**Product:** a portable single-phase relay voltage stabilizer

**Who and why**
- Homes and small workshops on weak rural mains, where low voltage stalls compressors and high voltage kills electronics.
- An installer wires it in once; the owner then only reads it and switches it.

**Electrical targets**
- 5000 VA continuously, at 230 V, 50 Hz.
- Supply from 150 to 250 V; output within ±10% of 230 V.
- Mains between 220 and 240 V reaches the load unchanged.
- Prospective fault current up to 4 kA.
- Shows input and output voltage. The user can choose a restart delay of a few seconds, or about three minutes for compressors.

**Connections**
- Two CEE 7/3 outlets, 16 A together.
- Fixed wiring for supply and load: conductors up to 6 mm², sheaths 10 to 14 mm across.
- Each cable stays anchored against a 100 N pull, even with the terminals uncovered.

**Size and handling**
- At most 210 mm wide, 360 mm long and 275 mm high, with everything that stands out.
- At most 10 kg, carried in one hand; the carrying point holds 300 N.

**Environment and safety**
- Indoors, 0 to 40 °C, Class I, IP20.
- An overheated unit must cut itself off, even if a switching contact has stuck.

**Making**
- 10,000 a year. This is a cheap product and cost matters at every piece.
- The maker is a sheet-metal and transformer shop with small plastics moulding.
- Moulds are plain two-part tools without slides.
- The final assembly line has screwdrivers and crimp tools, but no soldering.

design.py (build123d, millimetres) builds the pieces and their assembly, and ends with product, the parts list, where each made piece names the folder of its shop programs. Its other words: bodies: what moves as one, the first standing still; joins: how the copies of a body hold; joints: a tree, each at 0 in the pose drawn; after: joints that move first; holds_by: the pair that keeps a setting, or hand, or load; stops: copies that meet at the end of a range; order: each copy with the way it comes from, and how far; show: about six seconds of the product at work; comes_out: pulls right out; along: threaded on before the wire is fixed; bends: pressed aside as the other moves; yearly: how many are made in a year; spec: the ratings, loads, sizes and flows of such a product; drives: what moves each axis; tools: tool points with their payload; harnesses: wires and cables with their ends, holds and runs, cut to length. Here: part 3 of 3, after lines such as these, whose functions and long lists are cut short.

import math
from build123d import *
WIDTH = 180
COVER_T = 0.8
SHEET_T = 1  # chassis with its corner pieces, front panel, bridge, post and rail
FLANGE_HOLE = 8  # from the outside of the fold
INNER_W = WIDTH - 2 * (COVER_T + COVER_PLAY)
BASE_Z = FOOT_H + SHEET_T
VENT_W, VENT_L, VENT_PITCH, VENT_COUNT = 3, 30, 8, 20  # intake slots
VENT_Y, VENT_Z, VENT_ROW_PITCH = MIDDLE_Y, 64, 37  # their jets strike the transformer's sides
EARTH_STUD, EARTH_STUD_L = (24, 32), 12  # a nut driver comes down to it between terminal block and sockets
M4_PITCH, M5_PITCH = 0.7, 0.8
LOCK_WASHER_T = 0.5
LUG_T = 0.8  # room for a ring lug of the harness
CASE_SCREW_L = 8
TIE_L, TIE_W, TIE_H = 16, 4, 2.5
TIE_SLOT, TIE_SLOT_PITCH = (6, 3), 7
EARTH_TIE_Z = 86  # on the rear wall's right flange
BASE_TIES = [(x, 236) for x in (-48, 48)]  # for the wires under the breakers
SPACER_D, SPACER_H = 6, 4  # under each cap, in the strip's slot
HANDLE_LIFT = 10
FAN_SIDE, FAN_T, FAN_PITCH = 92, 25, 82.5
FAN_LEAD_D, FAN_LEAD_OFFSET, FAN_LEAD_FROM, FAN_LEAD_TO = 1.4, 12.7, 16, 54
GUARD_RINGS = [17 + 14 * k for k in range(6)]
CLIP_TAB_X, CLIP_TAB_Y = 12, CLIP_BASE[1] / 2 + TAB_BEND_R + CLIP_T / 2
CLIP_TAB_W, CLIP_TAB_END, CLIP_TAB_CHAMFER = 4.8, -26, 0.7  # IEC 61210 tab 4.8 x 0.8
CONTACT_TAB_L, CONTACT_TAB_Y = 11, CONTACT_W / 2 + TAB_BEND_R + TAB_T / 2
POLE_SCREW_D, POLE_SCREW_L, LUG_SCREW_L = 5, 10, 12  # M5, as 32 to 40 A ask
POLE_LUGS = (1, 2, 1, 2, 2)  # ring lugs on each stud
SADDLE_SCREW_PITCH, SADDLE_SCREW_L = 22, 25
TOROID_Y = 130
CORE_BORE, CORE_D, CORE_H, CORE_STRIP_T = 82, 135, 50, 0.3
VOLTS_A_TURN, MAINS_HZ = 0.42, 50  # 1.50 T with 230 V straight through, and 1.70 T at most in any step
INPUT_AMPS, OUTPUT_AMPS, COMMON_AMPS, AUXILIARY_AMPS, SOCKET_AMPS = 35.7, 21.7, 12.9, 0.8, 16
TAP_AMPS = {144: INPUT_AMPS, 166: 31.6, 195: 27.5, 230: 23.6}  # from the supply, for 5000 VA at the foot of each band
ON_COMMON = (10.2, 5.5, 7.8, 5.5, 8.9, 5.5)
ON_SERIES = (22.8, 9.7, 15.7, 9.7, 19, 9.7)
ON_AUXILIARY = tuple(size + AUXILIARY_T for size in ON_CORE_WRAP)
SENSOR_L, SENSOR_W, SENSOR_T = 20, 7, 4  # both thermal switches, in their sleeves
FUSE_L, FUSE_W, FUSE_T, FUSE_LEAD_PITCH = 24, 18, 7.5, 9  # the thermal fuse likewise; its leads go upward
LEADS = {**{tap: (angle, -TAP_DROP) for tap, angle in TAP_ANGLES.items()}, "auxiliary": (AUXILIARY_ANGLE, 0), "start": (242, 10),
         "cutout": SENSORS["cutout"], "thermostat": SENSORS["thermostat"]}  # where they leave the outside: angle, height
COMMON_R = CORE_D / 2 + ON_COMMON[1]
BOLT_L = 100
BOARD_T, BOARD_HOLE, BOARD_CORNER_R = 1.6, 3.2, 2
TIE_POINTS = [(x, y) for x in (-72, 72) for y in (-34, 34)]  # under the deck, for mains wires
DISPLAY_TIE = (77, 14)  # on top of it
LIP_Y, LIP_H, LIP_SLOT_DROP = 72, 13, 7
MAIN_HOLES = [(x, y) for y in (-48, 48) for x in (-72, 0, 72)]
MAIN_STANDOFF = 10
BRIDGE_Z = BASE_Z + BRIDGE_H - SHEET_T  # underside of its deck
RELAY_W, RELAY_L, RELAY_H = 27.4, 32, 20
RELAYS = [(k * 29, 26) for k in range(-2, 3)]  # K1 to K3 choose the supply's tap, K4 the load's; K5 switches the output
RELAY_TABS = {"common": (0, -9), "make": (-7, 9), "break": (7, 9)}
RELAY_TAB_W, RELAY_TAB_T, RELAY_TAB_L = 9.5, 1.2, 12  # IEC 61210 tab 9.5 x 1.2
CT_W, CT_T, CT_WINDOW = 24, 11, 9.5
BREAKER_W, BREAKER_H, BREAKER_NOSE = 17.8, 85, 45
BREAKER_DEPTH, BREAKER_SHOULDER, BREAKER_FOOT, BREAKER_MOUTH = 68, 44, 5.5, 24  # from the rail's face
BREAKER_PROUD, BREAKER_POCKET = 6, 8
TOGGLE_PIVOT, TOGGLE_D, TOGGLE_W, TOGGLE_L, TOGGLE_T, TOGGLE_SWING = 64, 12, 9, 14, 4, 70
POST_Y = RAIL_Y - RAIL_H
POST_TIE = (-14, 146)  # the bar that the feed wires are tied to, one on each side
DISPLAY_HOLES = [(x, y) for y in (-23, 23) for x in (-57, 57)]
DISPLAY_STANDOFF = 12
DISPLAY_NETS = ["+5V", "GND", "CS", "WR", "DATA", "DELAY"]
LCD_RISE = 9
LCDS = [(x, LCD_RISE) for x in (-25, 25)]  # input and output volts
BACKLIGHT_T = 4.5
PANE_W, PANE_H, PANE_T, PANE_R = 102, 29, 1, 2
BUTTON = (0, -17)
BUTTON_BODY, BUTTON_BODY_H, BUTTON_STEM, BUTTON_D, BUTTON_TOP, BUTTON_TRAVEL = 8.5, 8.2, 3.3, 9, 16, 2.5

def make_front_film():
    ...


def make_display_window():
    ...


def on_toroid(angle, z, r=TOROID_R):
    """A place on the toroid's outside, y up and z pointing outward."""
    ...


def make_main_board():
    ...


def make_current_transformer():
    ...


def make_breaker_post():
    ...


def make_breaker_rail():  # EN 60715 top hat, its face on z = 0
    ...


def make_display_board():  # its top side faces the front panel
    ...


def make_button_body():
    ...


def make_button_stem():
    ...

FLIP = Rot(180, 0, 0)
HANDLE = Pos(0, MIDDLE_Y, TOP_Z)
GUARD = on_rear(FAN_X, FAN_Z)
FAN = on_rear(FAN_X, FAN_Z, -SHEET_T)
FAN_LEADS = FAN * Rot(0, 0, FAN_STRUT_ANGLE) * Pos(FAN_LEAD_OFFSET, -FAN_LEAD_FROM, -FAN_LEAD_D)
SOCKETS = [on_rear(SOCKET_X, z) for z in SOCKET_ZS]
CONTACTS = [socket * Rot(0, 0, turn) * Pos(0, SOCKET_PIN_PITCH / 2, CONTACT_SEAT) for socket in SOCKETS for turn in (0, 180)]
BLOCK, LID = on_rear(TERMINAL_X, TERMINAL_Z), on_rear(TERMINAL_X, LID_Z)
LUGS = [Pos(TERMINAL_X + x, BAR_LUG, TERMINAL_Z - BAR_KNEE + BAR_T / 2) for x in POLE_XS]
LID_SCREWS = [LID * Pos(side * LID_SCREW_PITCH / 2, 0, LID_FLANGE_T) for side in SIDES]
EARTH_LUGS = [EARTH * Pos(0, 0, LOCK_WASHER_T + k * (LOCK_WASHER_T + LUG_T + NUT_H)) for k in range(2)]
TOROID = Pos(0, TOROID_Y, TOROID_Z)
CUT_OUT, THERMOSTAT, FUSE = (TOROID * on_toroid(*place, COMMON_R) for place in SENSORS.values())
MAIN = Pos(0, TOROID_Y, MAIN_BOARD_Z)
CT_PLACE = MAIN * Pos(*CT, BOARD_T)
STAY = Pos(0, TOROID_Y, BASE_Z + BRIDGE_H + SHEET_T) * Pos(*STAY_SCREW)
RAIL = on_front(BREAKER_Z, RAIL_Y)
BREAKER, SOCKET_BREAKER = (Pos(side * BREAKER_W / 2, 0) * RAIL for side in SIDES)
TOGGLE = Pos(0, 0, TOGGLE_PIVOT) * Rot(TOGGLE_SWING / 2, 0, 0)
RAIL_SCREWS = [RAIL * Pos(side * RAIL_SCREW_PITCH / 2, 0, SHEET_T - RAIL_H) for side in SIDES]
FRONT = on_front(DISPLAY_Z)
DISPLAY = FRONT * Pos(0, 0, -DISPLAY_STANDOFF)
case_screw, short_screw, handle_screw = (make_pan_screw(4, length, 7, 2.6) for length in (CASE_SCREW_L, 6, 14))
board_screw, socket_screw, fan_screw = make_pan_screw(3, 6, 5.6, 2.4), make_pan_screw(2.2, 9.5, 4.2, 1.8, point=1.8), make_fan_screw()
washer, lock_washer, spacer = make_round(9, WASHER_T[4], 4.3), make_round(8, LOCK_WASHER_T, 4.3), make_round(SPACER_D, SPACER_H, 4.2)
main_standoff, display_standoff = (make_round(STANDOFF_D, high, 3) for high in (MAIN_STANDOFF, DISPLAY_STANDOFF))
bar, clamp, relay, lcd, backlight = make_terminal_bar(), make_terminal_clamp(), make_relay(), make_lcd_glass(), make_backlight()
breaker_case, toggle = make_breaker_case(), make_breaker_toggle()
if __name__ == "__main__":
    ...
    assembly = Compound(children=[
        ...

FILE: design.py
        *[MAIN * Pos(x, y, -MAIN_STANDOFF) * main_standoff for x, y in MAIN_HOLES],  # Main standoff
        MAIN * make_main_board(),  # Main board-1
        *[MAIN * Pos(x, y, BOARD_T) * relay for x, y in RELAYS],  # Relay
        CT_PLACE * make_current_transformer(),  # Current transformer-1
        *[MAIN * Pos(x, y, BOARD_T) * board_screw for x, y in MAIN_HOLES],  # Main board screw
        Pos(0, POST_Y, BASE_Z) * make_breaker_post(),  # Breaker post-1
        STAY * lock_washer,  # Stay washer-1
        STAY * Pos(0, 0, LOCK_WASHER_T) * short_screw,  # Stay screw-1
        RAIL * make_breaker_rail(),  # Breaker rail-1
        *[place * lock_washer for place in RAIL_SCREWS],  # Rail washer
        *[place * Pos(0, 0, LOCK_WASHER_T) * short_screw for place in RAIL_SCREWS],  # Rail screw
        BREAKER * breaker_case,  # Breaker case-1
        BREAKER * TOGGLE * toggle,  # Breaker toggle-1
        SOCKET_BREAKER * breaker_case,  # Socket breaker case-1
        SOCKET_BREAKER * TOGGLE * toggle,  # Socket breaker toggle-1
        FRONT * make_front_film(),  # Front film-1
        FRONT * Pos(0, LCD_RISE, -SHEET_T - PANE_T) * make_display_window(),  # Display window-1
        *[FRONT * Pos(x, y) * FLIP * display_standoff for x, y in DISPLAY_HOLES],  # Display standoff
        DISPLAY * Pos(0, 0, -BOARD_T) * make_display_board(),  # Display board-1
        *[DISPLAY * Pos(x, y, -BOARD_T) * FLIP * board_screw for x, y in DISPLAY_HOLES],  # Display screw
        *[DISPLAY * Pos(x, y) * backlight for x, y in LCDS],  # Backlight
        *[DISPLAY * Pos(x, y, BACKLIGHT_T) * lcd for x, y in LCDS],  # LCD glass
        DISPLAY * Pos(*BUTTON) * make_button_body(),  # Delay switch-1
        DISPLAY * Pos(*BUTTON) * make_button_stem(),  # Delay button-1
    ])


def copies(name, last, first=1):
    return [f"{name}-{k}" for k in range(first, last + 1)]


def spot(place, x=0, y=0, z=0):
    """A point of a place, in the product's frame."""
    return [round(v, 2) for v in (place * Pos(x, y, z)).position]


def way(direction):
    return [round(v, 3) for v in direction]


def made(name, material, finish, **more):
    return {name: {"folder": name.lower().replace(" ", "_"), "material": material, "finish": finish, **more}}


def pan_screw(d, length):
    pitch, head_grams, shank_grams = {4: (M4_PITCH, 0.7, 0.08), 5: (M5_PITCH, 1.3, 0.125)}[d]
    return {"bought": f"pan head screw M{d}x{length}, cross recess, JIS B1111", "material": "steel", "finish": "nickel", "grams": round(head_grams + shank_grams * length, 1),
            "threads": [{"male": True, "d": d, "pitch": pitch, "from": [0, 0, 0], "to": [0, 0, -length]}]}


def put(what, side=None, travel=20, **more):
    return {"put": [what] if isinstance(what, str) else what, **({"from": side, "travel": travel} if side else {}), **more}


def terminal_end(pole, lug=0):
    """One of the ring lugs on a terminal's stud, counted from the bar; two lie back to back, and the barriers keep them from turning."""
    under = lug < POLE_LUGS[pole - 1] - 1
    return {"on": f"Terminal bar-{pole}", "by": "ring M5", "at": spot(LUGS[pole - 1], z=(lug + under) * LUG_T), "out": FORWARD, "row": BELOW if under else ABOVE}


def earth_end(k, out):
    return {"on": "Earth stud-1", "by": "ring M4", "at": spot(EARTH_LUGS[k]), "out": out, "row": ABOVE}


def breaker_end(unit, side):
    return {"on": f"{unit} case-1", "by": "ferrule", "at": spot(BREAKERS[unit], 0, side * (BREAKER_H / 2 - BREAKER_POCKET), BREAKER_MOUTH), "out": [0, 0, side]}


def relay_end(k, tab):  # a crimped, sleeved receptacle that locks on its tab
    return {"on": f"Relay-{k}", "by": "spade 9.5", "at": spot(MAIN * Pos(*RELAYS[k - 1]), *RELAY_TABS[tab], BOARD_T + RELAY_H + RELAY_TAB_L), "out": ABOVE, "row": RIGHT}


def toroid_end(copy, lead, r):
    place = TOROID * on_toroid(*LEADS[lead], r)
    return {"on": copy, "by": "lead", "at": spot(place), "out": way(Plane(place).z_dir)}


def winding_end(lead):  # the copper lead's crimped and sealed joint to the aluminium lies in the winding, undrawn
    copy, layer = {"start": ("Common winding-1", ON_COMMON), "auxiliary": ("Auxiliary winding-1", ON_AUXILIARY)}.get(lead, ("Series winding-1", ON_SERIES))
    return toroid_end(copy, lead, CORE_D / 2 + layer[1])


def sensor_end(copy, lead):
    return toroid_end(copy, lead, COMMON_R + SENSOR_T)


def fuse_end(side):
    return {"on": "Thermal fuse-1", "by": "lead", "at": spot(FUSE, -side * FUSE_LEAD_PITCH / 2, FUSE_L / 2, FUSE_T / 2), "out": ABOVE}


def sleeved(*via):
    """A run out of the transformer, in glass sleeving."""
    return {"via": list(via), "cover": "white sleeve"}


def contact_end(k, out):
    return {"on": f"Socket contact-{k}", "by": "flag 6.3", "at": spot(CONTACTS[k - 1], 0, CONTACT_TAB_Y, -CONTACT_TAB_L), "out": out}


def clip_end(k):
    return {"on": f"Earth clip-{k}", "by": "spade 4.8", "at": spot(SOCKETS[k - 1], CLIP_TAB_X, CLIP_TAB_Y, CLIP_TAB_END), "out": FORWARD}


def main_end(ref):
    return {"board": "Main board-1", "ref": ref}


def bridge_tie(k, standoff):
    x, y = TIE_POINTS[k]
    return {"tie": "Board bridge-1", "at": [x, TOROID_Y + y, BRIDGE_Z - TIE_H - standoff], "along": FORWARD}


def lip_tie(end, bar):
    """A tie round a bar of the bridge's rear or front lip; the bars count from the middle."""
    return {"tie": "Board bridge-1", "at": [bar * TIE_SLOT_PITCH, TOROID_Y + end * (LIP_Y + TIE_STANDOFF), BRIDGE_Z + SHEET_T - LIP_SLOT_DROP], "along": ABOVE}


def post_tie(standoff):
    return {"tie": "Breaker post-1", "at": [POST_TIE[0], POST_Y + standoff, BASE_Z + POST_TIE[1]], "along": ABOVE}


def base_tie(k, standoff):
    return {"tie": "Chassis-1", "at": [*BASE_TIES[k], BASE_Z + TIE_H + standoff], "along": RIGHT}


ABOVE, BELOW, REARWARD, FORWARD, LEFT, RIGHT = [0, 0, 1], [0, 0, -1], [0, -1, 0], [0, 1, 0], [-1, 0, 0], [1, 0, 0]
CASE_PAINT, WIRE_ENAMEL = "#e3e3dc paint", "#b5652b varnish"
FAN_UNIT = "axial fan 92 x 92 x 25 with brushless motor, 12 V 2.6 W, 87 m3/h"
BREAKER_UNIT = "miniature circuit breaker 1-pole C40 230 V 4.5 kA"
SOCKET_BREAKER_UNIT = "miniature circuit breaker 1-pole C16 230 V 4.5 kA"
BREAKERS = {"Breaker": BREAKER, "Socket breaker": SOCKET_BREAKER}
BUTTON_UNIT = "PCB latching push switch 8.5 x 8.5, self-locking, cap 9, 50 V 0.5 A"
RING_COPIES = [f"Guard ring {d}-1" for d in GUARD_RINGS]
LAYERS = ["Core-1", "Core wrap-1", "Auxiliary winding-1", "Barrier wrap-1", "Common winding-1", "Series winding-1", "Outer wrap-1"]
WOUND_IN = ["Thermal cutout-1", "Fan thermostat-1", "Thermal fuse-1"]
LID_SCREW_FREE, LID_TRAVEL = 360 * 8, 42
LID_SCREW_TURN = LID_SCREW_FREE + round(360 * LID_TRAVEL / M4_PITCH)
WIRED = "Stay screw-1"
LEAD_RISE, FUSE_RISE = 81, 31  # free length of a winding's lead, and of the thermal fuse's, up to its tie
LINK_L = 50  # and of a link from one relay to the next
TIE_STANDOFF, BUNDLE_STANDOFF = 3.4, 5  # from what a wire or a bundle is tied to, to its middle
LEAD_PAIR = {"row": ABOVE, "pitch": 2.5}
AFTER_BAKING = {"fitted_in_place": True}  # housings and lugs go on the transformer's leads once it is wound and baked
TWO_WIRES = {"mm2": 5}  # a twin ferrule, or a lug whose barrel is sized for both wires

product = {
    "name": "Single-phase relay voltage stabilizer, 5000 VA",
    "yearly": 10000,
    "pieces": {
        **made("Chassis", "steel DC01", CASE_PAINT),
        **made("Corner gusset", "steel DC01", CASE_PAINT),
        **made("Corner angle", "steel DC01", CASE_PAINT),
        **made("Front panel", "steel DC01", CASE_PAINT),
        **made("Cover", "steel DC01", CASE_PAINT),

        **made("Foot", "rubber", "black rubber"),
        **made("Handle strip", "spring steel", "blackened steel", flexible=True),
        **made("Handle strap", "TPE", "#3c3e3f plastic"),
        **made("Handle cap", "steel DC01", "nickel"),
        **made("Handle stiffener", "galvanised steel DX51D", "zinc steel"),  # lies on a masked patch of the cover, which earths it, the screws and the caps
        **{name: piece for d in GUARD_RINGS for name, piece in made(f"Guard ring {d}", "mild steel S235", "chrome").items()},
        **made("Guard leg", "mild steel S235", "chrome"),
        **made("Socket face", "PC V0", "black plastic"),
        **made("Socket back", "PBT-GF30 V0", "black plastic"),
        **made("Socket contact", "phosphor bronze", "tin"),
        **made("Earth clip", "phosphor bronze", "nickel", flexible=True),
        **made("Terminal body", "PBT-GF30 V0", "black plastic"),
        **made("Terminal bar", "brass C260", "nickel", set=True),
        **made("Terminal clamp", "steel DC01", "nickel"),
        **made("Cable saddle", "PA6-GF30 V0", "black plastic"),
        **made("Terminal cover", "ABS V0", "#efe9dc plastic"),
        **made("Core", "grain-oriented electrical steel", "grey steel"),
        **made("Core wrap", "insulation winding", "#e8dfc4 plastic"),
        **made("Common winding", "aluminium winding", WIRE_ENAMEL),
        **made("Series winding", "aluminium winding", WIRE_ENAMEL),
        **made("Barrier wrap", "insulation winding", "#e0c341 plastic"),
        **made("Auxiliary winding", "aluminium winding", WIRE_ENAMEL),
        **made("Outer wrap", "insulation winding", "clear"),
        **made("Transformer pad", "rubber EPDM", "black rubber"),
        **made("Seat disc", "structural steel S355", CASE_PAINT),
        **made("Clamp dish", "steel DC01", "zinc steel"),
        **made("Board bridge", "galvanised steel DX51D", "zinc steel"),
        **made("Main board", "FR4", "green"),
        **made("Breaker post", "galvanised steel DX51D", "zinc steel"),
        **made("Breaker rail", "galvanised steel DX51D", "zinc steel"),
        **made("Display board", "FR4", "green"),
        **made("Display window", "PC", "clear"),
        **made("Front film", "PET", "#26282b plastic"),
        "Fan frame": {"bought": FAN_UNIT, "material": "pbt, glass-filled", "finish": "black plastic", "grams": 50},
        "Fan rotor": {"bought": FAN_UNIT, "material": "pbt, glass-filled, on a steel ring magnet", "finish": "black plastic", "grams": 34},
        "Fan hub foil": {"bought": FAN_UNIT, "material": "polyester film", "finish": "#b4b5b2 plastic", "grams": 0.2},
        "Fan plus lead": {"bought": FAN_UNIT, "material": "copper wire in pvc", "finish": "red plastic", "grams": 0.1},
        "Fan minus lead": {"bought": FAN_UNIT, "material": "copper wire in pvc", "finish": "black plastic", "grams": 0.1},
        "Relay": {"bought": "power relay, changeover, 40 A 250 V, coil 12 V 0.9 W, board pins and 9.5 tabs", "material": "PBT-GF30 V0", "finish": "black plastic", "grams": 35},
        "Current transformer": {"bought": "PCB current transformer 1000:1, 25 A, 24 x 24 x 11, window 9.5", "material": "PBT", "finish": "blue plastic", "grams": 16},
        "Breaker case": {"bought": BREAKER_UNIT, "material": "PA6-GF30 V0", "finish": "light grey plastic", "grams": 98},
        "Breaker toggle": {"bought": BREAKER_UNIT, "material": "PA6-GF30 V0", "finish": "blue plastic", "grams": 2},
        "Socket breaker case": {"bought": SOCKET_BREAKER_UNIT, "material": "PA6-GF30 V0", "finish": "light grey plastic", "grams": 98},
        "Socket breaker toggle": {"bought": SOCKET_BREAKER_UNIT, "material": "PA6-GF30 V0", "finish": "blue plastic", "grams": 2},
        "Thermal cutout": {"bought": "bimetal thermal cut-out 20 x 7 x 4, sleeved, opens at 140 C, 250 V 5 A", "material": "PBT", "finish": "white plastic", "grams": 2},
        "Fan thermostat": {"bought": "bimetal thermostat 20 x 7 x 4, sleeved, closes at 60 C, 250 V 5 A", "material": "PBT", "finish": "white plastic", "grams": 2},
        "Thermal fuse": {"bought": "one-shot alloy thermal fuse 24 x 18 x 7.5, sleeved, opens at 184 C, 250 V 50 A", "material": "ceramic in glass sleeving", "finish": "white plastic", "grams": 7},
        "LCD glass": {"bought": "transflective segment LCD 45 x 24, 4 digits, 12 pins at 2.54, 5 V", "material": "glass", "finish": "#5d86c9 glass", "grams": 7.3},
        "Backlight": {"bought": "LED backlight 45 x 24 x 4.5, 3 V 0.06 W", "material": "acrylic", "finish": "white plastic", "grams": 5},
        "Delay switch": {"bought": BUTTON_UNIT, "material": "pa66", "finish": "black plastic", "grams": 1},
        "Delay button": {"bought": BUTTON_UNIT, "material": "pom", "finish": "light grey plastic", "grams": 0.5},
        **{name: pan_screw(4, CASE_SCREW_L) for name in ("Foot screw", "Terminal cover screw")},
        "Terminal screw": pan_screw(POLE_SCREW_D, POLE_SCREW_L),
        "Lug screw": pan_screw(POLE_SCREW_D, LUG_SCREW_L),
        **{name: pan_screw(4, 6) for name in ("Cover screw", "Base screw", "Rail screw", "Stay screw")},
        "Handle screw": pan_screw(4, 14),
        "Handle spacer": {"bought": f"plain spacer sleeve {SPACER_D} x 4.2 x {SPACER_H}", "material": "steel", "finish": "zinc steel", "grams": 0.45},
        "Fan screw": {"bought": "countersunk self-tapping fan screw 4.8x10, cross recess", "material": "steel", "finish": "nickel", "grams": 1.2,
                      "threads": [{"male": True, "d": 4.8, "pitch": -1.6, "from": [0, 0, -1.3], "to": [0, 0, -10]}]},
        "Socket screw": {"bought": "TAPPING 2.2x9.5", "finish": "nickel"},
        **{name: {"bought": "ISO7045 M3x6"} for name in ("Block screw", "Main board screw", "Display screw")},
        "Main standoff": {"bought": f"STANDOFF M3x{MAIN_STANDOFF}"},
        "Display standoff": {"bought": f"STANDOFF M3x{DISPLAY_STANDOFF}"},
        "Terminal cover nut": {"bought": "CLINCH M4"},
        "Saddle screw": {"bought": f"ISO7045 M3x{SADDLE_SCREW_L}"},
        "Saddle nut": {"bought": "CLINCH M3"},
        "Foot washer": {"bought": "ISO7089 M4"},
        "Handle nut": {"bought": "ISO10511 M4"},
        "Earth stud": {"bought": f"STUD M4x{EARTH_STUD_L}"},
        # The teeth cut through the powder coat, and so bond cover, front panel, bridge and post to the earthed chassis.
        **{name: {"bought": "toothed lock washer M4, DIN 6797 A", "material": "spring steel", "finish": "zinc steel", "grams": 0.1} for name in ("Earth washer", "Cover washer", "Base washer", "Stay washer", "Rail washer")},
        **{name: {"bought": "spring lock washer M5, DIN 127 B, 5.1 x 9.2 x 1.2", "material": "spring steel", "finish": "zinc steel", "grams": 0.4} for name in ("Terminal washer", "Lug washer")},
        "Earth nut": {"bought": "ISO4032 M4"},
        "Lug nut": {"bought": "ISO4032 M5"},
        "Transformer bolt": {"bought": f"ISO4017 M8x{BOLT_L}"},
        "Dish washer": {"bought": "ISO7089 M8"},
        "Transformer nut": {"bought": "ISO7040 M8"},
    },
    "bodies": {
        "case": ["Chassis-1"],
        "fan rotor": ["Fan rotor-1"],
        "breaker toggle": ["Breaker toggle-1"],
        "socket breaker toggle": ["Socket breaker toggle-1"],
        "delay button": ["Delay button-1"],
        "handle": ["Handle strip-1", "Handle strap-1"],
        "terminal cover": ["Terminal cover-1"],
        "left screw": ["Terminal cover screw-1"],
        "right screw": ["Terminal cover screw-2"],
    },
    "joins": [
        *[[plate, "Chassis-1", "weld"] for plate in copies("Corner gusset", 2) + copies("Corner angle", 2)],  # two spot welds on each flange
        ["Seat disc-1", "Chassis-1", "weld"],  # three spot welds, with the air holes in line
        ["Handle strap-1", "Handle strip-1", "overmould"],
        *[[ring, leg, "weld"] for ring in RING_COPIES for leg in copies("Guard leg", 2)],  # resistance welds at the crossings
        *[[bar, "Terminal body-1", "stake"] for bar in copies("Terminal bar", 5)],
        # Stud, nuts and standoffs are self-clinching: the sheet flows into an undercut that isn't drawn
        *[[clinched, "Chassis-1", "press"] for clinched in ["Earth stud-1"] + copies("Terminal cover nut", 2) + copies("Saddle nut", 4)],
        *[[standoff, "Board bridge-1", "press"] for standoff in copies("Main standoff", 6)],
        *[[standoff, "Front panel-1", "press"] for standoff in copies("Display standoff", 4)],
        *[[over, under, "glue"] for under, over in zip(LAYERS, LAYERS[1:])],  # wound tight on each other, then dipped in varnish
        *[[switch, "Common winding-1", "glue"] for switch in WOUND_IN],  # heat-conducting silicone
        *[[part, "Main board-1", "solder"] for part in copies("Relay", 5) + ["Current transformer-1"]],
        *[[part, "Display board-1", "solder"] for part in copies("Backlight", 2) + copies("LCD glass", 2) + ["Delay switch-1"]],
        *[[f"{unit} case-1", "Breaker rail-1", "snap"] for unit in BREAKERS],
        ["Front film-1", "Front panel-1", "glue"],
        ["Display window-1", "Front panel-1", "glue"],
    ],
    "joints": [
        {"name": "fan", "type": "hinge", "on": "case", "moves": "fan rotor", "at": spot(FAN), "axis": FORWARD},
        *[{"name": unit.lower(), "type": "hinge", "on": "case", "moves": f"{unit.lower()} toggle", "at": spot(place, z=TOGGLE_PIVOT), "axis": RIGHT, "range": [0, TOGGLE_SWING],
           "holds_by": [f"{unit} case-1", f"{unit} toggle-1"]} for unit, place in BREAKERS.items()],
        {"name": "delay", "type": "slide", "on": "case", "moves": "delay button", "at": spot(DISPLAY, *BUTTON, BUTTON_BODY_H), "axis": REARWARD, "range": [0, BUTTON_TRAVEL],
         "holds_by": ["Delay switch-1", "Delay button-1"]},
        # The strip doesn't rise as a whole: it bows higher while its ends slide inward, until the slots end on the spacers
        {"name": "handle", "type": "slide", "on": "case", "moves": "handle", "at": spot(HANDLE), "axis": ABOVE, "range": [0, HANDLE_LIFT], "holds_by": "hand"},
        *[{"name": name, "type": "screw", "on": "case", "moves": name, "at": spot(place), "axis": REARWARD, "pitch": M4_PITCH, "range": [0, LID_SCREW_TURN], "comes_out": True}
          for name, place in zip(("left screw", "right screw"), LID_SCREWS)],
        {"name": "terminal cover", "type": "slide", "on": "case", "moves": "terminal cover", "at": spot(LID), "axis": REARWARD, "range": [0, LID_TRAVEL], "comes_out": True,
         "after": {"left screw": LID_SCREW_TURN, "right screw": LID_SCREW_TURN}},
    ],
    "stops": [
        *[{"joint": unit.lower(), "at": at, "between": [f"{unit} toggle-1", f"{unit} case-1"]} for unit in BREAKERS for at in (0, TOGGLE_SWING)],
        *[{"joint": "delay", "at": at, "between": ["Delay button-1", "Delay switch-1"]} for at in (0, BUTTON_TRAVEL)],
    ],
    "bends": [[part, cap] for part in ("Handle strip-1", "Handle strap-1") for cap in copies("Handle cap", 2)],
    "drives": [{"joint": "fan", "by": ["Fan frame-1", "Fan rotor-1"], "rated": 0.004, "peak": 0.008, "speed": 16800, "brake": False}],
    "tools": [],
    # Supply: 140 to 260 V, up to 35.7 A, on terminals 1 and 2, through the C40 breaker and the 184 C thermal fuse to K1 (Input, Feed, Fused feed).
    # Once that fuse opens, windings, board and load are all cut from the line, whichever contacts have welded.
    # K1 to K3 pass the supply down their break contacts to one tap, and K4 leads the 214 or the 230 V tap to K5 (Links, Taps); at rest the ratio is the lowest.
    # Output: 230 V, 21.7 A, from K5 through the current transformer to terminal 5 (Output); on overload the controller drops K5.
    # The sockets hang on terminal 5 behind the C16 breaker, each on its own wire (Sockets).
    # Terminals 2 and 4 are linked (Neutral link); terminal 4 serves the sockets (Socket neutral), terminal 2 the main board's fused varistor on J2
    # and the winding's start (Neutral).
    # Terminal 3 is bonded to the chassis stud (Earth), and each socket's clip has its own wire from there (Socket earth).
    # Control supply: 24 V 0.8 A from the auxiliary winding to J1 (Auxiliary); the main board makes 12 V for coils and fan, and 5 V for controller and display.
    # The 140 C cut-out lies in K5's coil feed, the 60 C thermostat in the fan's, both on J3 (Thermal); the fan takes 12 V 0.22 A from J4 (Fan).
    # Displays, backlights and the delay button hang on J5 (Display).
    # Power wires are tinned copper in 180 C silicone, good for 54 A at 6 mm2, 42 A at 4 and 31 A at 2.5; the ties are of heat-stabilised nylon.
    "harnesses": [
        {"name": "Input", "after": WIRED,
         "ends": {"t1": terminal_end(1), "line": breaker_end("Breaker", -1)},
         "holds": {"rear": bridge_tie(0, TIE_STANDOFF), "front": bridge_tie(1, TIE_STANDOFF), "base": base_tie(0, TIE_STANDOFF)},
         "runs": [["t1", 79, [-64, 56, 92], "rear", 68.5, "front", 140, [-73, 204, 94], [-70, 228, 45], "base", 57, "line"]],
         "wires": [["L in", "t1.1", "line.1", "6 mm2 silicone brown", INPUT_AMPS]]},
        {"name": "Feed", "after": WIRED,
         "ends": {"load": breaker_end("Breaker", 1), "fuse": fuse_end(1)},
         "holds": {"post": post_tie(TIE_STANDOFF), "lip": lip_tie(1, 2)},
         "runs": [{"via": ["load", 50, [-8.9, 248, 141], [-14, 220, 145], "post"], "dressed": True}, ["post", 115, [0, 216, 182], [15, 206, 158], "lip"], sleeved("lip", FUSE_RISE, "fuse")],
         "wires": [["L switched", "load.1", "fuse.1", "6 mm2 silicone brown", INPUT_AMPS]]},
        {"name": "Fused feed", "after": WIRED,
         "ends": {"fuse": fuse_end(-1), "k1": relay_end(1, "common")},
         "holds": {"lip": lip_tie(1, -2), "post": post_tie(-SHEET_T - TIE_STANDOFF)},
         "runs": [sleeved("fuse", FUSE_RISE, "lip"), ["lip", 50, "post", 125, [-24, 204, 190], [-50, 165, 202], "k1"]],
         "wires": [["L fused", "fuse.1", "k1.1", "6 mm2 silicone brown", INPUT_AMPS]]},
        *[{"name": f"Link {k}", "after": WIRED,
           "ends": {"break": relay_end(k, "break"), "common": relay_end(k + 1, "common")},
           "runs": [["break", LINK_L, "common"]],
           "wires": [[f"Chain {k}", "break.1", "common.1", "6 mm2 silicone brown", TAP_AMPS[tap]]]} for k, tap in ((1, 166), (2, 195))],
        {"name": "Output link", "after": WIRED,
         "ends": {"common": relay_end(4, "common"), "make": relay_end(5, "make")},
         "runs": [["common", LINK_L, "make"]],
         "wires": [["L regulated", "common.1", "make.1", "4 mm2 silicone red", OUTPUT_AMPS]]},
        *[{"name": f"Tap {tap}", "after": WIRED,
           "ends": {"tap": winding_end(tap), "relay": relay_end(k, tab)},
           "holds": {"lip": lip_tie(1, bar)},
           "runs": [sleeved("tap", LEAD_RISE, "lip"), ["lip", 120, crest, "relay"]],
           "wires": [[f"Tap {tap}", "tap.1", "relay.1", f"{mm2} mm2 silicone {colour}", amps]]} for tap, k, tab, amps, mm2, colour, bar, crest in (
              ("144", 1, "make", TAP_AMPS[144], 6, "white", -9, [-64, 184, 190]),
              ("166", 2, "make", TAP_AMPS[166], 6, "grey", -7, [-39, 184, 190]),
              ("195", 3, "make", TAP_AMPS[195], 6, "orange", -5, [-15, 184, 190]),
              ("230 in", 3, "break", TAP_AMPS[230], 4, "black", 5, [15, 184, 190]),
              ("230 out", 4, "make", OUTPUT_AMPS, 4, "black", 7, [30, 184, 190]),
              ("214", 4, "break", OUTPUT_AMPS, 4, "violet", 9, [44, 184, 190]))],
        {"name": "Output", "after": WIRED,
         "ends": {"k5": relay_end(5, "common"), "t5": terminal_end(5, 1)},
         "holds": {"lip": lip_tie(-1, 3)},
         "runs": [["k5", 160, [48, 132, 188], [26, 108, 150], spot(CT_PLACE, z=CT_W / 2), [21, 62, 136], "lip", 51, "t5"]],
         "wires": [["L out", "k5.1", "t5.1", "4 mm2 silicone red", OUTPUT_AMPS]]},
        {"name": "Sockets", "after": WIRED,
         "ends": {"t5": terminal_end(5), "line": breaker_end("Socket breaker", 1), "load": breaker_end("Socket breaker", -1) | TWO_WIRES,
                  "lower": contact_end(3, RIGHT), "upper": contact_end(1, RIGHT)},
         "holds": {"rear": bridge_tie(2, BUNDLE_STANDOFF), "front": bridge_tie(3, BUNDLE_STANDOFF), "base": base_tie(1, BUNDLE_STANDOFF)},
         "runs": [["t5", 125, [24, 46, 70], [56, 52, 80], [70, 72, 104], "rear", 68.5, "front", 140, [74, 204, 92], [70, 228, 45], "base", 57, "load"],
                  ["front", 150, [77, 204, 110], [58, 236, 124], [26, 247, 144], "line"],
                  ["rear", 84, [74, 62, 110], [76, 51, 130], "lower"], ["rear", 142, [80, 60, 110], [83, 50, 150], [77, 51, 190], "upper"]],
         "wires": [["L out", "t5.1", "line.1", "4 mm2 silicone red", SOCKET_AMPS],
                   *[["L sockets", "load.1", f"{socket}.1", "2.5 mm2 silicone brown", SOCKET_AMPS] for socket in ("lower", "upper")]]},
        {"name": "Neutral", "after": WIRED,
         "ends": {"start": winding_end("start"), "t2": terminal_end(2) | TWO_WIRES | AFTER_BAKING, "board": main_end("J2") | AFTER_BAKING},
         "holds": {"lip": lip_tie(-1, -6)},
         "runs": [sleeved("start", 38, "t2"), ["t2", 55, [-48, 48, 84], "lip", 80, [-50, 66, 158], "board"]],
         "wires": [["N", "t2.1", "start.1", "2.5 mm2 silicone blue", COMMON_AMPS], ["N", "t2.1", "board.2", "0.75 mm2 silicone blue", 0.1]]},
        {"name": "Neutral link", "after": WIRED,
         "ends": {"t2": terminal_end(2, 1), "t4": terminal_end(4, 1)},
         "runs": [["t2", 56, [-26.5, 47, 86], "t4"]],
         "wires": [["N", "t2.1", "t4.1", "4 mm2 silicone blue", OUTPUT_AMPS]]},
        {"name": "Socket neutral", "after": WIRED,
         "ends": {"t4": terminal_end(4) | TWO_WIRES, "lower": contact_end(4, LEFT), "upper": contact_end(2, LEFT)},
         "holds": {"lip": lip_tie(-1, 1)},
         "runs": [["t4", 125, [4, 47, 62], [34, 40, 62], [38, 44, 96], "lower"], ["t4", 58, "lip", 90, [16, 48, 152], "upper"]],
         "wires": [["N", "t4.1", f"{socket}.1", "2.5 mm2 silicone blue", SOCKET_AMPS] for socket in ("lower", "upper")]},
        {"name": "Earth", "after": "Earth washer-1",
         "ends": {"t3": terminal_end(3), "stud": earth_end(0, LEFT)},
         "runs": [["t3", 100, [-26, 46, 52], [-12, 37, 22], "stud"]],
         "wires": [["PE", "t3.1", "stud.1", "6 mm2 green-yellow"]]},
        {"name": "Socket earth", "after": "Earth washer-2",
         "ends": {"stud": earth_end(1, RIGHT), "lower": clip_end(2), "upper": clip_end(1)},
         "holds": {"wall": {"tie": "Chassis-1", "at": [INNER_W / 2 - SHEET_T - TIE_H - TIE_STANDOFF, FLANGE_HOLE, EARTH_TIE_Z], "along": ABOVE}},
         "runs": [["stud", 100, [68, 23, 32], "wall"], ["wall", 100, [77, 30, 105], [73, 56, 118], "lower"], ["wall", 138, [82, 24, 110], [81, 52, 155], "upper"]],
         "wires": [["PE", "stud.1", f"{socket}.1", "2.5 mm2 green-yellow"] for socket in ("lower", "upper")]},
        {"name": "Auxiliary", "after": WIRED,
         "ends": {"winding": winding_end("auxiliary") | LEAD_PAIR, "board": main_end("J1") | AFTER_BAKING},
         "holds": {"lip": lip_tie(-1, 5)},
         "runs": [sleeved("winding", 65, "lip"), ["lip", 85, [40, 62, 154], [49, 76, 164], "board"]],
         "wires": [[f"AC{pin}", f"winding.{pin}", f"board.{pin}", "AWG22 silicone yellow", AUXILIARY_AMPS] for pin in (1, 2)]},
        {"name": "Thermal", "after": WIRED,
         "ends": {"cutout": sensor_end("Thermal cutout-1", "cutout") | LEAD_PAIR, "thermostat": sensor_end("Fan thermostat-1", "thermostat") | LEAD_PAIR, "board": main_end("J3") | AFTER_BAKING},
         "holds": {"lip": lip_tie(-1, -4)},
         "runs": [sleeved("cutout", 70, "lip"), sleeved("thermostat", 90, "lip"), ["lip", 72, [-27, 68, 152], "board"]],
         "wires": [["+12V", "board.1", "cutout.1", "AWG24 silicone white", 0.1], ["K5_COIL", "board.2", "cutout.2", "AWG24 silicone white", 0.1],
                   ["+12V", "board.3", "thermostat.1", "AWG24 silicone violet", 0.22], ["FAN", "board.4", "thermostat.2", "AWG24 silicone violet", 0.22]]},
        {"name": "Fan", "after": "Fan screw-4",
         "ends": {"fan": {"on": "Fan frame-1", "by": "lead", "at": spot(FAN_LEADS, y=FAN_LEAD_FROM - FAN_LEAD_TO), "out": way(-Plane(FAN_LEADS).y_dir),
                          "row": way(-Plane(FAN_LEADS).x_dir), "pitch": FAN_LEAD_D}, "board": main_end("J4")},
         "holds": {"lip": lip_tie(-1, -1)},
         "runs": [{"via": ["fan", 80, [5, 2.4, 95], [14, 20, 98], [8, 36, 98], [-7, 54, 100], "lip"], "dressed": True}, ["lip", 68, [-9, 68, 151], "board"]],
         "wires": [["FAN", "board.1", "fan.1", "AWG26 red", 0.22], ["GND", "board.2", "fan.2", "AWG26 black", 0.22]]},
        {"name": "Display", "after": WIRED,
         "ends": {"main": main_end("J5"), "display": {"board": "Display board-1", "ref": "J1", "after": "Base screw-8"}},
         "holds": {"deck": {"tie": "Board bridge-1", "at": spot(Pos(0, TOROID_Y, BRIDGE_Z), *DISPLAY_TIE, TIE_H + TIE_STANDOFF), "along": FORWARD}},
         "runs": [{"via": ["main", 80, [78, 102, 152], [84, 116, 130], "deck", 145, [77, 205, 128], [50, 238, 152], "display"], "cover": "grey sleeve"}],
         "wires": [[net, f"main.{pin}", f"display.{pin}", "AWG26 grey", 0.05] for pin, net in enumerate(DISPLAY_NETS, 1)]},
    ],
    "order": [
        put("Chassis-1"),
        put("Corner gusset-1", RIGHT),
        put("Corner gusset-2", LEFT),
        put(copies("Corner angle", 2), FORWARD),
        put("Seat disc-1", BELOW),
        put("Earth stud-1", BELOW),
        put(copies("Terminal cover nut", 2) + copies("Saddle nut", 4), FORWARD),
        put(copies("Foot", 4), BELOW),
        put(copies("Foot washer", 4), BELOW),
        put(copies("Foot screw", 4), BELOW),
        {"group": "terminal block", "steps": [
            put("Terminal body-1"),
            put(copies("Terminal bar", 5), REARWARD, 45),
            put(copies("Lug screw", 5), BELOW),
            put(copies("Terminal clamp", 5), REARWARD),
            put(copies("Terminal washer", 5), REARWARD),
            put(copies("Terminal screw", 5), REARWARD)]},
        put("@terminal block", REARWARD, 40),
        put(copies("Block screw", 2), REARWARD),
        put(copies("Cable saddle", 2), REARWARD),
        put(copies("Saddle screw", 4), REARWARD, 30),
        *[step for k in (1, 2) for step in (
            {"group": f"socket {k}", "steps": [
                put(f"Socket back-{k}"),
                put(copies("Socket contact", 2 * k, 2 * k - 1), REARWARD, 50),
                put(f"Earth clip-{k}", REARWARD, 35)]},
            put(f"Socket face-{k}", REARWARD),
            put(f"@socket {k}", FORWARD, 30),
            put(f"Socket screw-{k}", REARWARD, 35))],
        {"group": "transformer", "steps": [
            put(LAYERS[0]),
            *[put(layer, in_place="wound") for layer in LAYERS[1:-2]],
            put(WOUND_IN[:-1], [-1, -1, 0]),
            put(WOUND_IN[-1], FORWARD),
            *[put(layer, in_place="wound") for layer in LAYERS[-2:]]]},
        put("Transformer pad-1", ABOVE, 220),
        put("@transformer", ABOVE, 220),
        put("Transformer pad-2", ABOVE, 130),
        put("Clamp dish-1", ABOVE, 130),
        put("Transformer bolt-1", BELOW, 100),
        put("Dish washer-1", ABOVE),
        put("Transformer nut-1", ABOVE),
        {"group": "bridge", "steps": [put("Board bridge-1"), put(copies("Main standoff", 6), BELOW)]},
        put("@bridge", ABOVE, 220),
        *[put(copies(name, 4), BELOW) for name in ("Base washer", "Base screw")],
        {"group": "main board", "steps": [put("Main board-1"), put(copies("Relay", 5) + ["Current transformer-1"], ABOVE)]},
        put("@main board", ABOVE, 100),
        put(copies("Main board screw", 6), ABOVE, 40),
        {"group": "breaker", "steps": [
            put("Breaker post-1"),
            put("Breaker rail-1", FORWARD),
            *[put(copies(name, 2), FORWARD) for name in ("Rail washer", "Rail screw")],
            *[put([f"{unit} case-1", f"{unit} toggle-1"], end, 45) for unit, end in zip(BREAKERS, (LEFT, RIGHT))]]},  # slid on from the rail's ends; they also clip on from the front
        put("@breaker", FORWARD, 90),
        *[put(copies(name, 6, 5), BELOW) for name in ("Base washer", "Base screw")],
        *[put(name, ABOVE) for name in ("Stay washer-1", "Stay screw-1")],
        *[put(f"{name}-{k}", ABOVE) for k in (1, 2) for name in ("Earth washer", "Earth nut")],
        *[put(copies(name, 5), ABOVE) for name in ("Lug washer", "Lug nut")],
        {"group": "guard", "steps": [put(RING_COPIES), put(copies("Guard leg", 2), REARWARD)]},
        put(["Fan frame-1", "Fan rotor-1", "Fan hub foil-1", "Fan plus lead-1", "Fan minus lead-1"], path=[[0, 20, 0], [0, 0, 120]]),
        put("@guard", REARWARD),
        put(copies("Fan screw", 4), REARWARD),
        {"group": "display", "steps": [
            put("Display board-1"),
            put(copies("Backlight", 2), FORWARD),
            put(copies("LCD glass", 2), FORWARD),
            put(["Delay switch-1", "Delay button-1"], FORWARD)]},
        {"group": "front", "steps": [
            put("Front panel-1"),
            put(copies("Display standoff", 4), FORWARD),
            put("Display window-1", REARWARD),
            put("Front film-1", FORWARD),
            put("@display", REARWARD, 30),
            put(copies("Display screw", 4), REARWARD)]},
        put("@front", FORWARD, 40),
        *[put(copies(name, 8, 7), BELOW) for name in ("Base washer", "Base screw")],
        {"group": "handle", "steps": [put("Handle strip-1"), put("Handle strap-1", ABOVE)]},  # the strap is moulded over the strip, not put on
        {"group": "cover", "steps": [
            put("Cover-1"),
            put("@handle", ABOVE),
            put(copies("Handle spacer", 2), ABOVE),
            put(copies("Handle cap", 2), ABOVE),
            put(copies("Handle screw", 2), ABOVE),
            put("Handle stiffener-1", BELOW),
            put(copies("Handle nut", 2), BELOW)]},
        put("@cover", ABOVE, 220),
        put(copies("Cover screw", 2), ABOVE),
        put(copies("Cover washer", 3), LEFT),
        put(copies("Cover screw", 7, 3), LEFT),
        put(copies("Cover washer", 6, 4), RIGHT),
        put(copies("Cover screw", 12, 8), RIGHT),
        put("Terminal cover-1", REARWARD),
        put(copies("Terminal cover screw", 2), REARWARD),
    ],
    "show": [
        {"move": {"left screw": LID_SCREW_FREE, "right screw": LID_SCREW_FREE}, "seconds": 0.6},
        {"move": {"terminal cover": LID_TRAVEL, "left screw": LID_SCREW_TURN, "right screw": LID_SCREW_TURN}, "seconds": 0.9},
        {"move": {"terminal cover": 0, "left screw": LID_SCREW_FREE, "right screw": LID_SCREW_FREE}, "seconds": 0.7},
        {"move": {"left screw": 0, "right screw": 0}, "seconds": 0.6},
        {"move": {"breaker": TOGGLE_SWING, "socket breaker": TOGGLE_SWING}, "seconds": 0.4},
        {"light": True, "seconds": 0.3},
        {"move": {"delay": BUTTON_TRAVEL}, "seconds": 0.3},
        {"move": {"fan": 2160}, "seconds": 2.7, "steady": True},
    ],
    "spec": {
        "grams": 7700,
        "volts": 230, "amps": OUTPUT_AMPS, "hz": MAINS_HZ, "ka": 4.5, "bil_kv": 2.5, "cooling": "AF", "ip": 20,
        "watts_lost": 170,  # at 120 C and full load on the 166 V tap; up to 260 on the 144 V tap, where full load is short-time duty
        "flows": [{"of": "air", "in": [(WIDTH - COVER_T) / 2, VENT_Y + (VENT_COUNT - 1) * VENT_PITCH / 2, VENT_Z + VENT_ROW_PITCH / 2],
                   "out": spot(GUARD, 0, (GUARD_RINGS[3] + GUARD_RINGS[4]) / 4, -SHEET_T / 2)}],  # in at the side slots, out through the fan
        "loads": [{"on": "Handle strap-1", "newtons": 355, "way": ABOVE},  # proof load, four times the unit's weight
                  *[{"on": saddle, "newtons": 100, "way": BELOW} for saddle in copies("Cable saddle", 2)]],  # pull on a cable, EN 60335-1
        "mates": [["Breaker rail-1", "DIN rail"], *[[f"{unit} case-1", "DIN foot"] for unit in BREAKERS], ["Chassis-1", f"holes {FAN_PITCH}"],
                  *[[face, "CEE 7/3"] for face in copies("Socket face", 2)], *[[bar, "M5"] for bar in copies("Terminal bar", 5)]],
        "swap": {"pull": ABOVE, "grip": "Handle strap-1", "release": "terminal cover", "live": False, "tools": True},  # unwired, it is carried off
    },
}
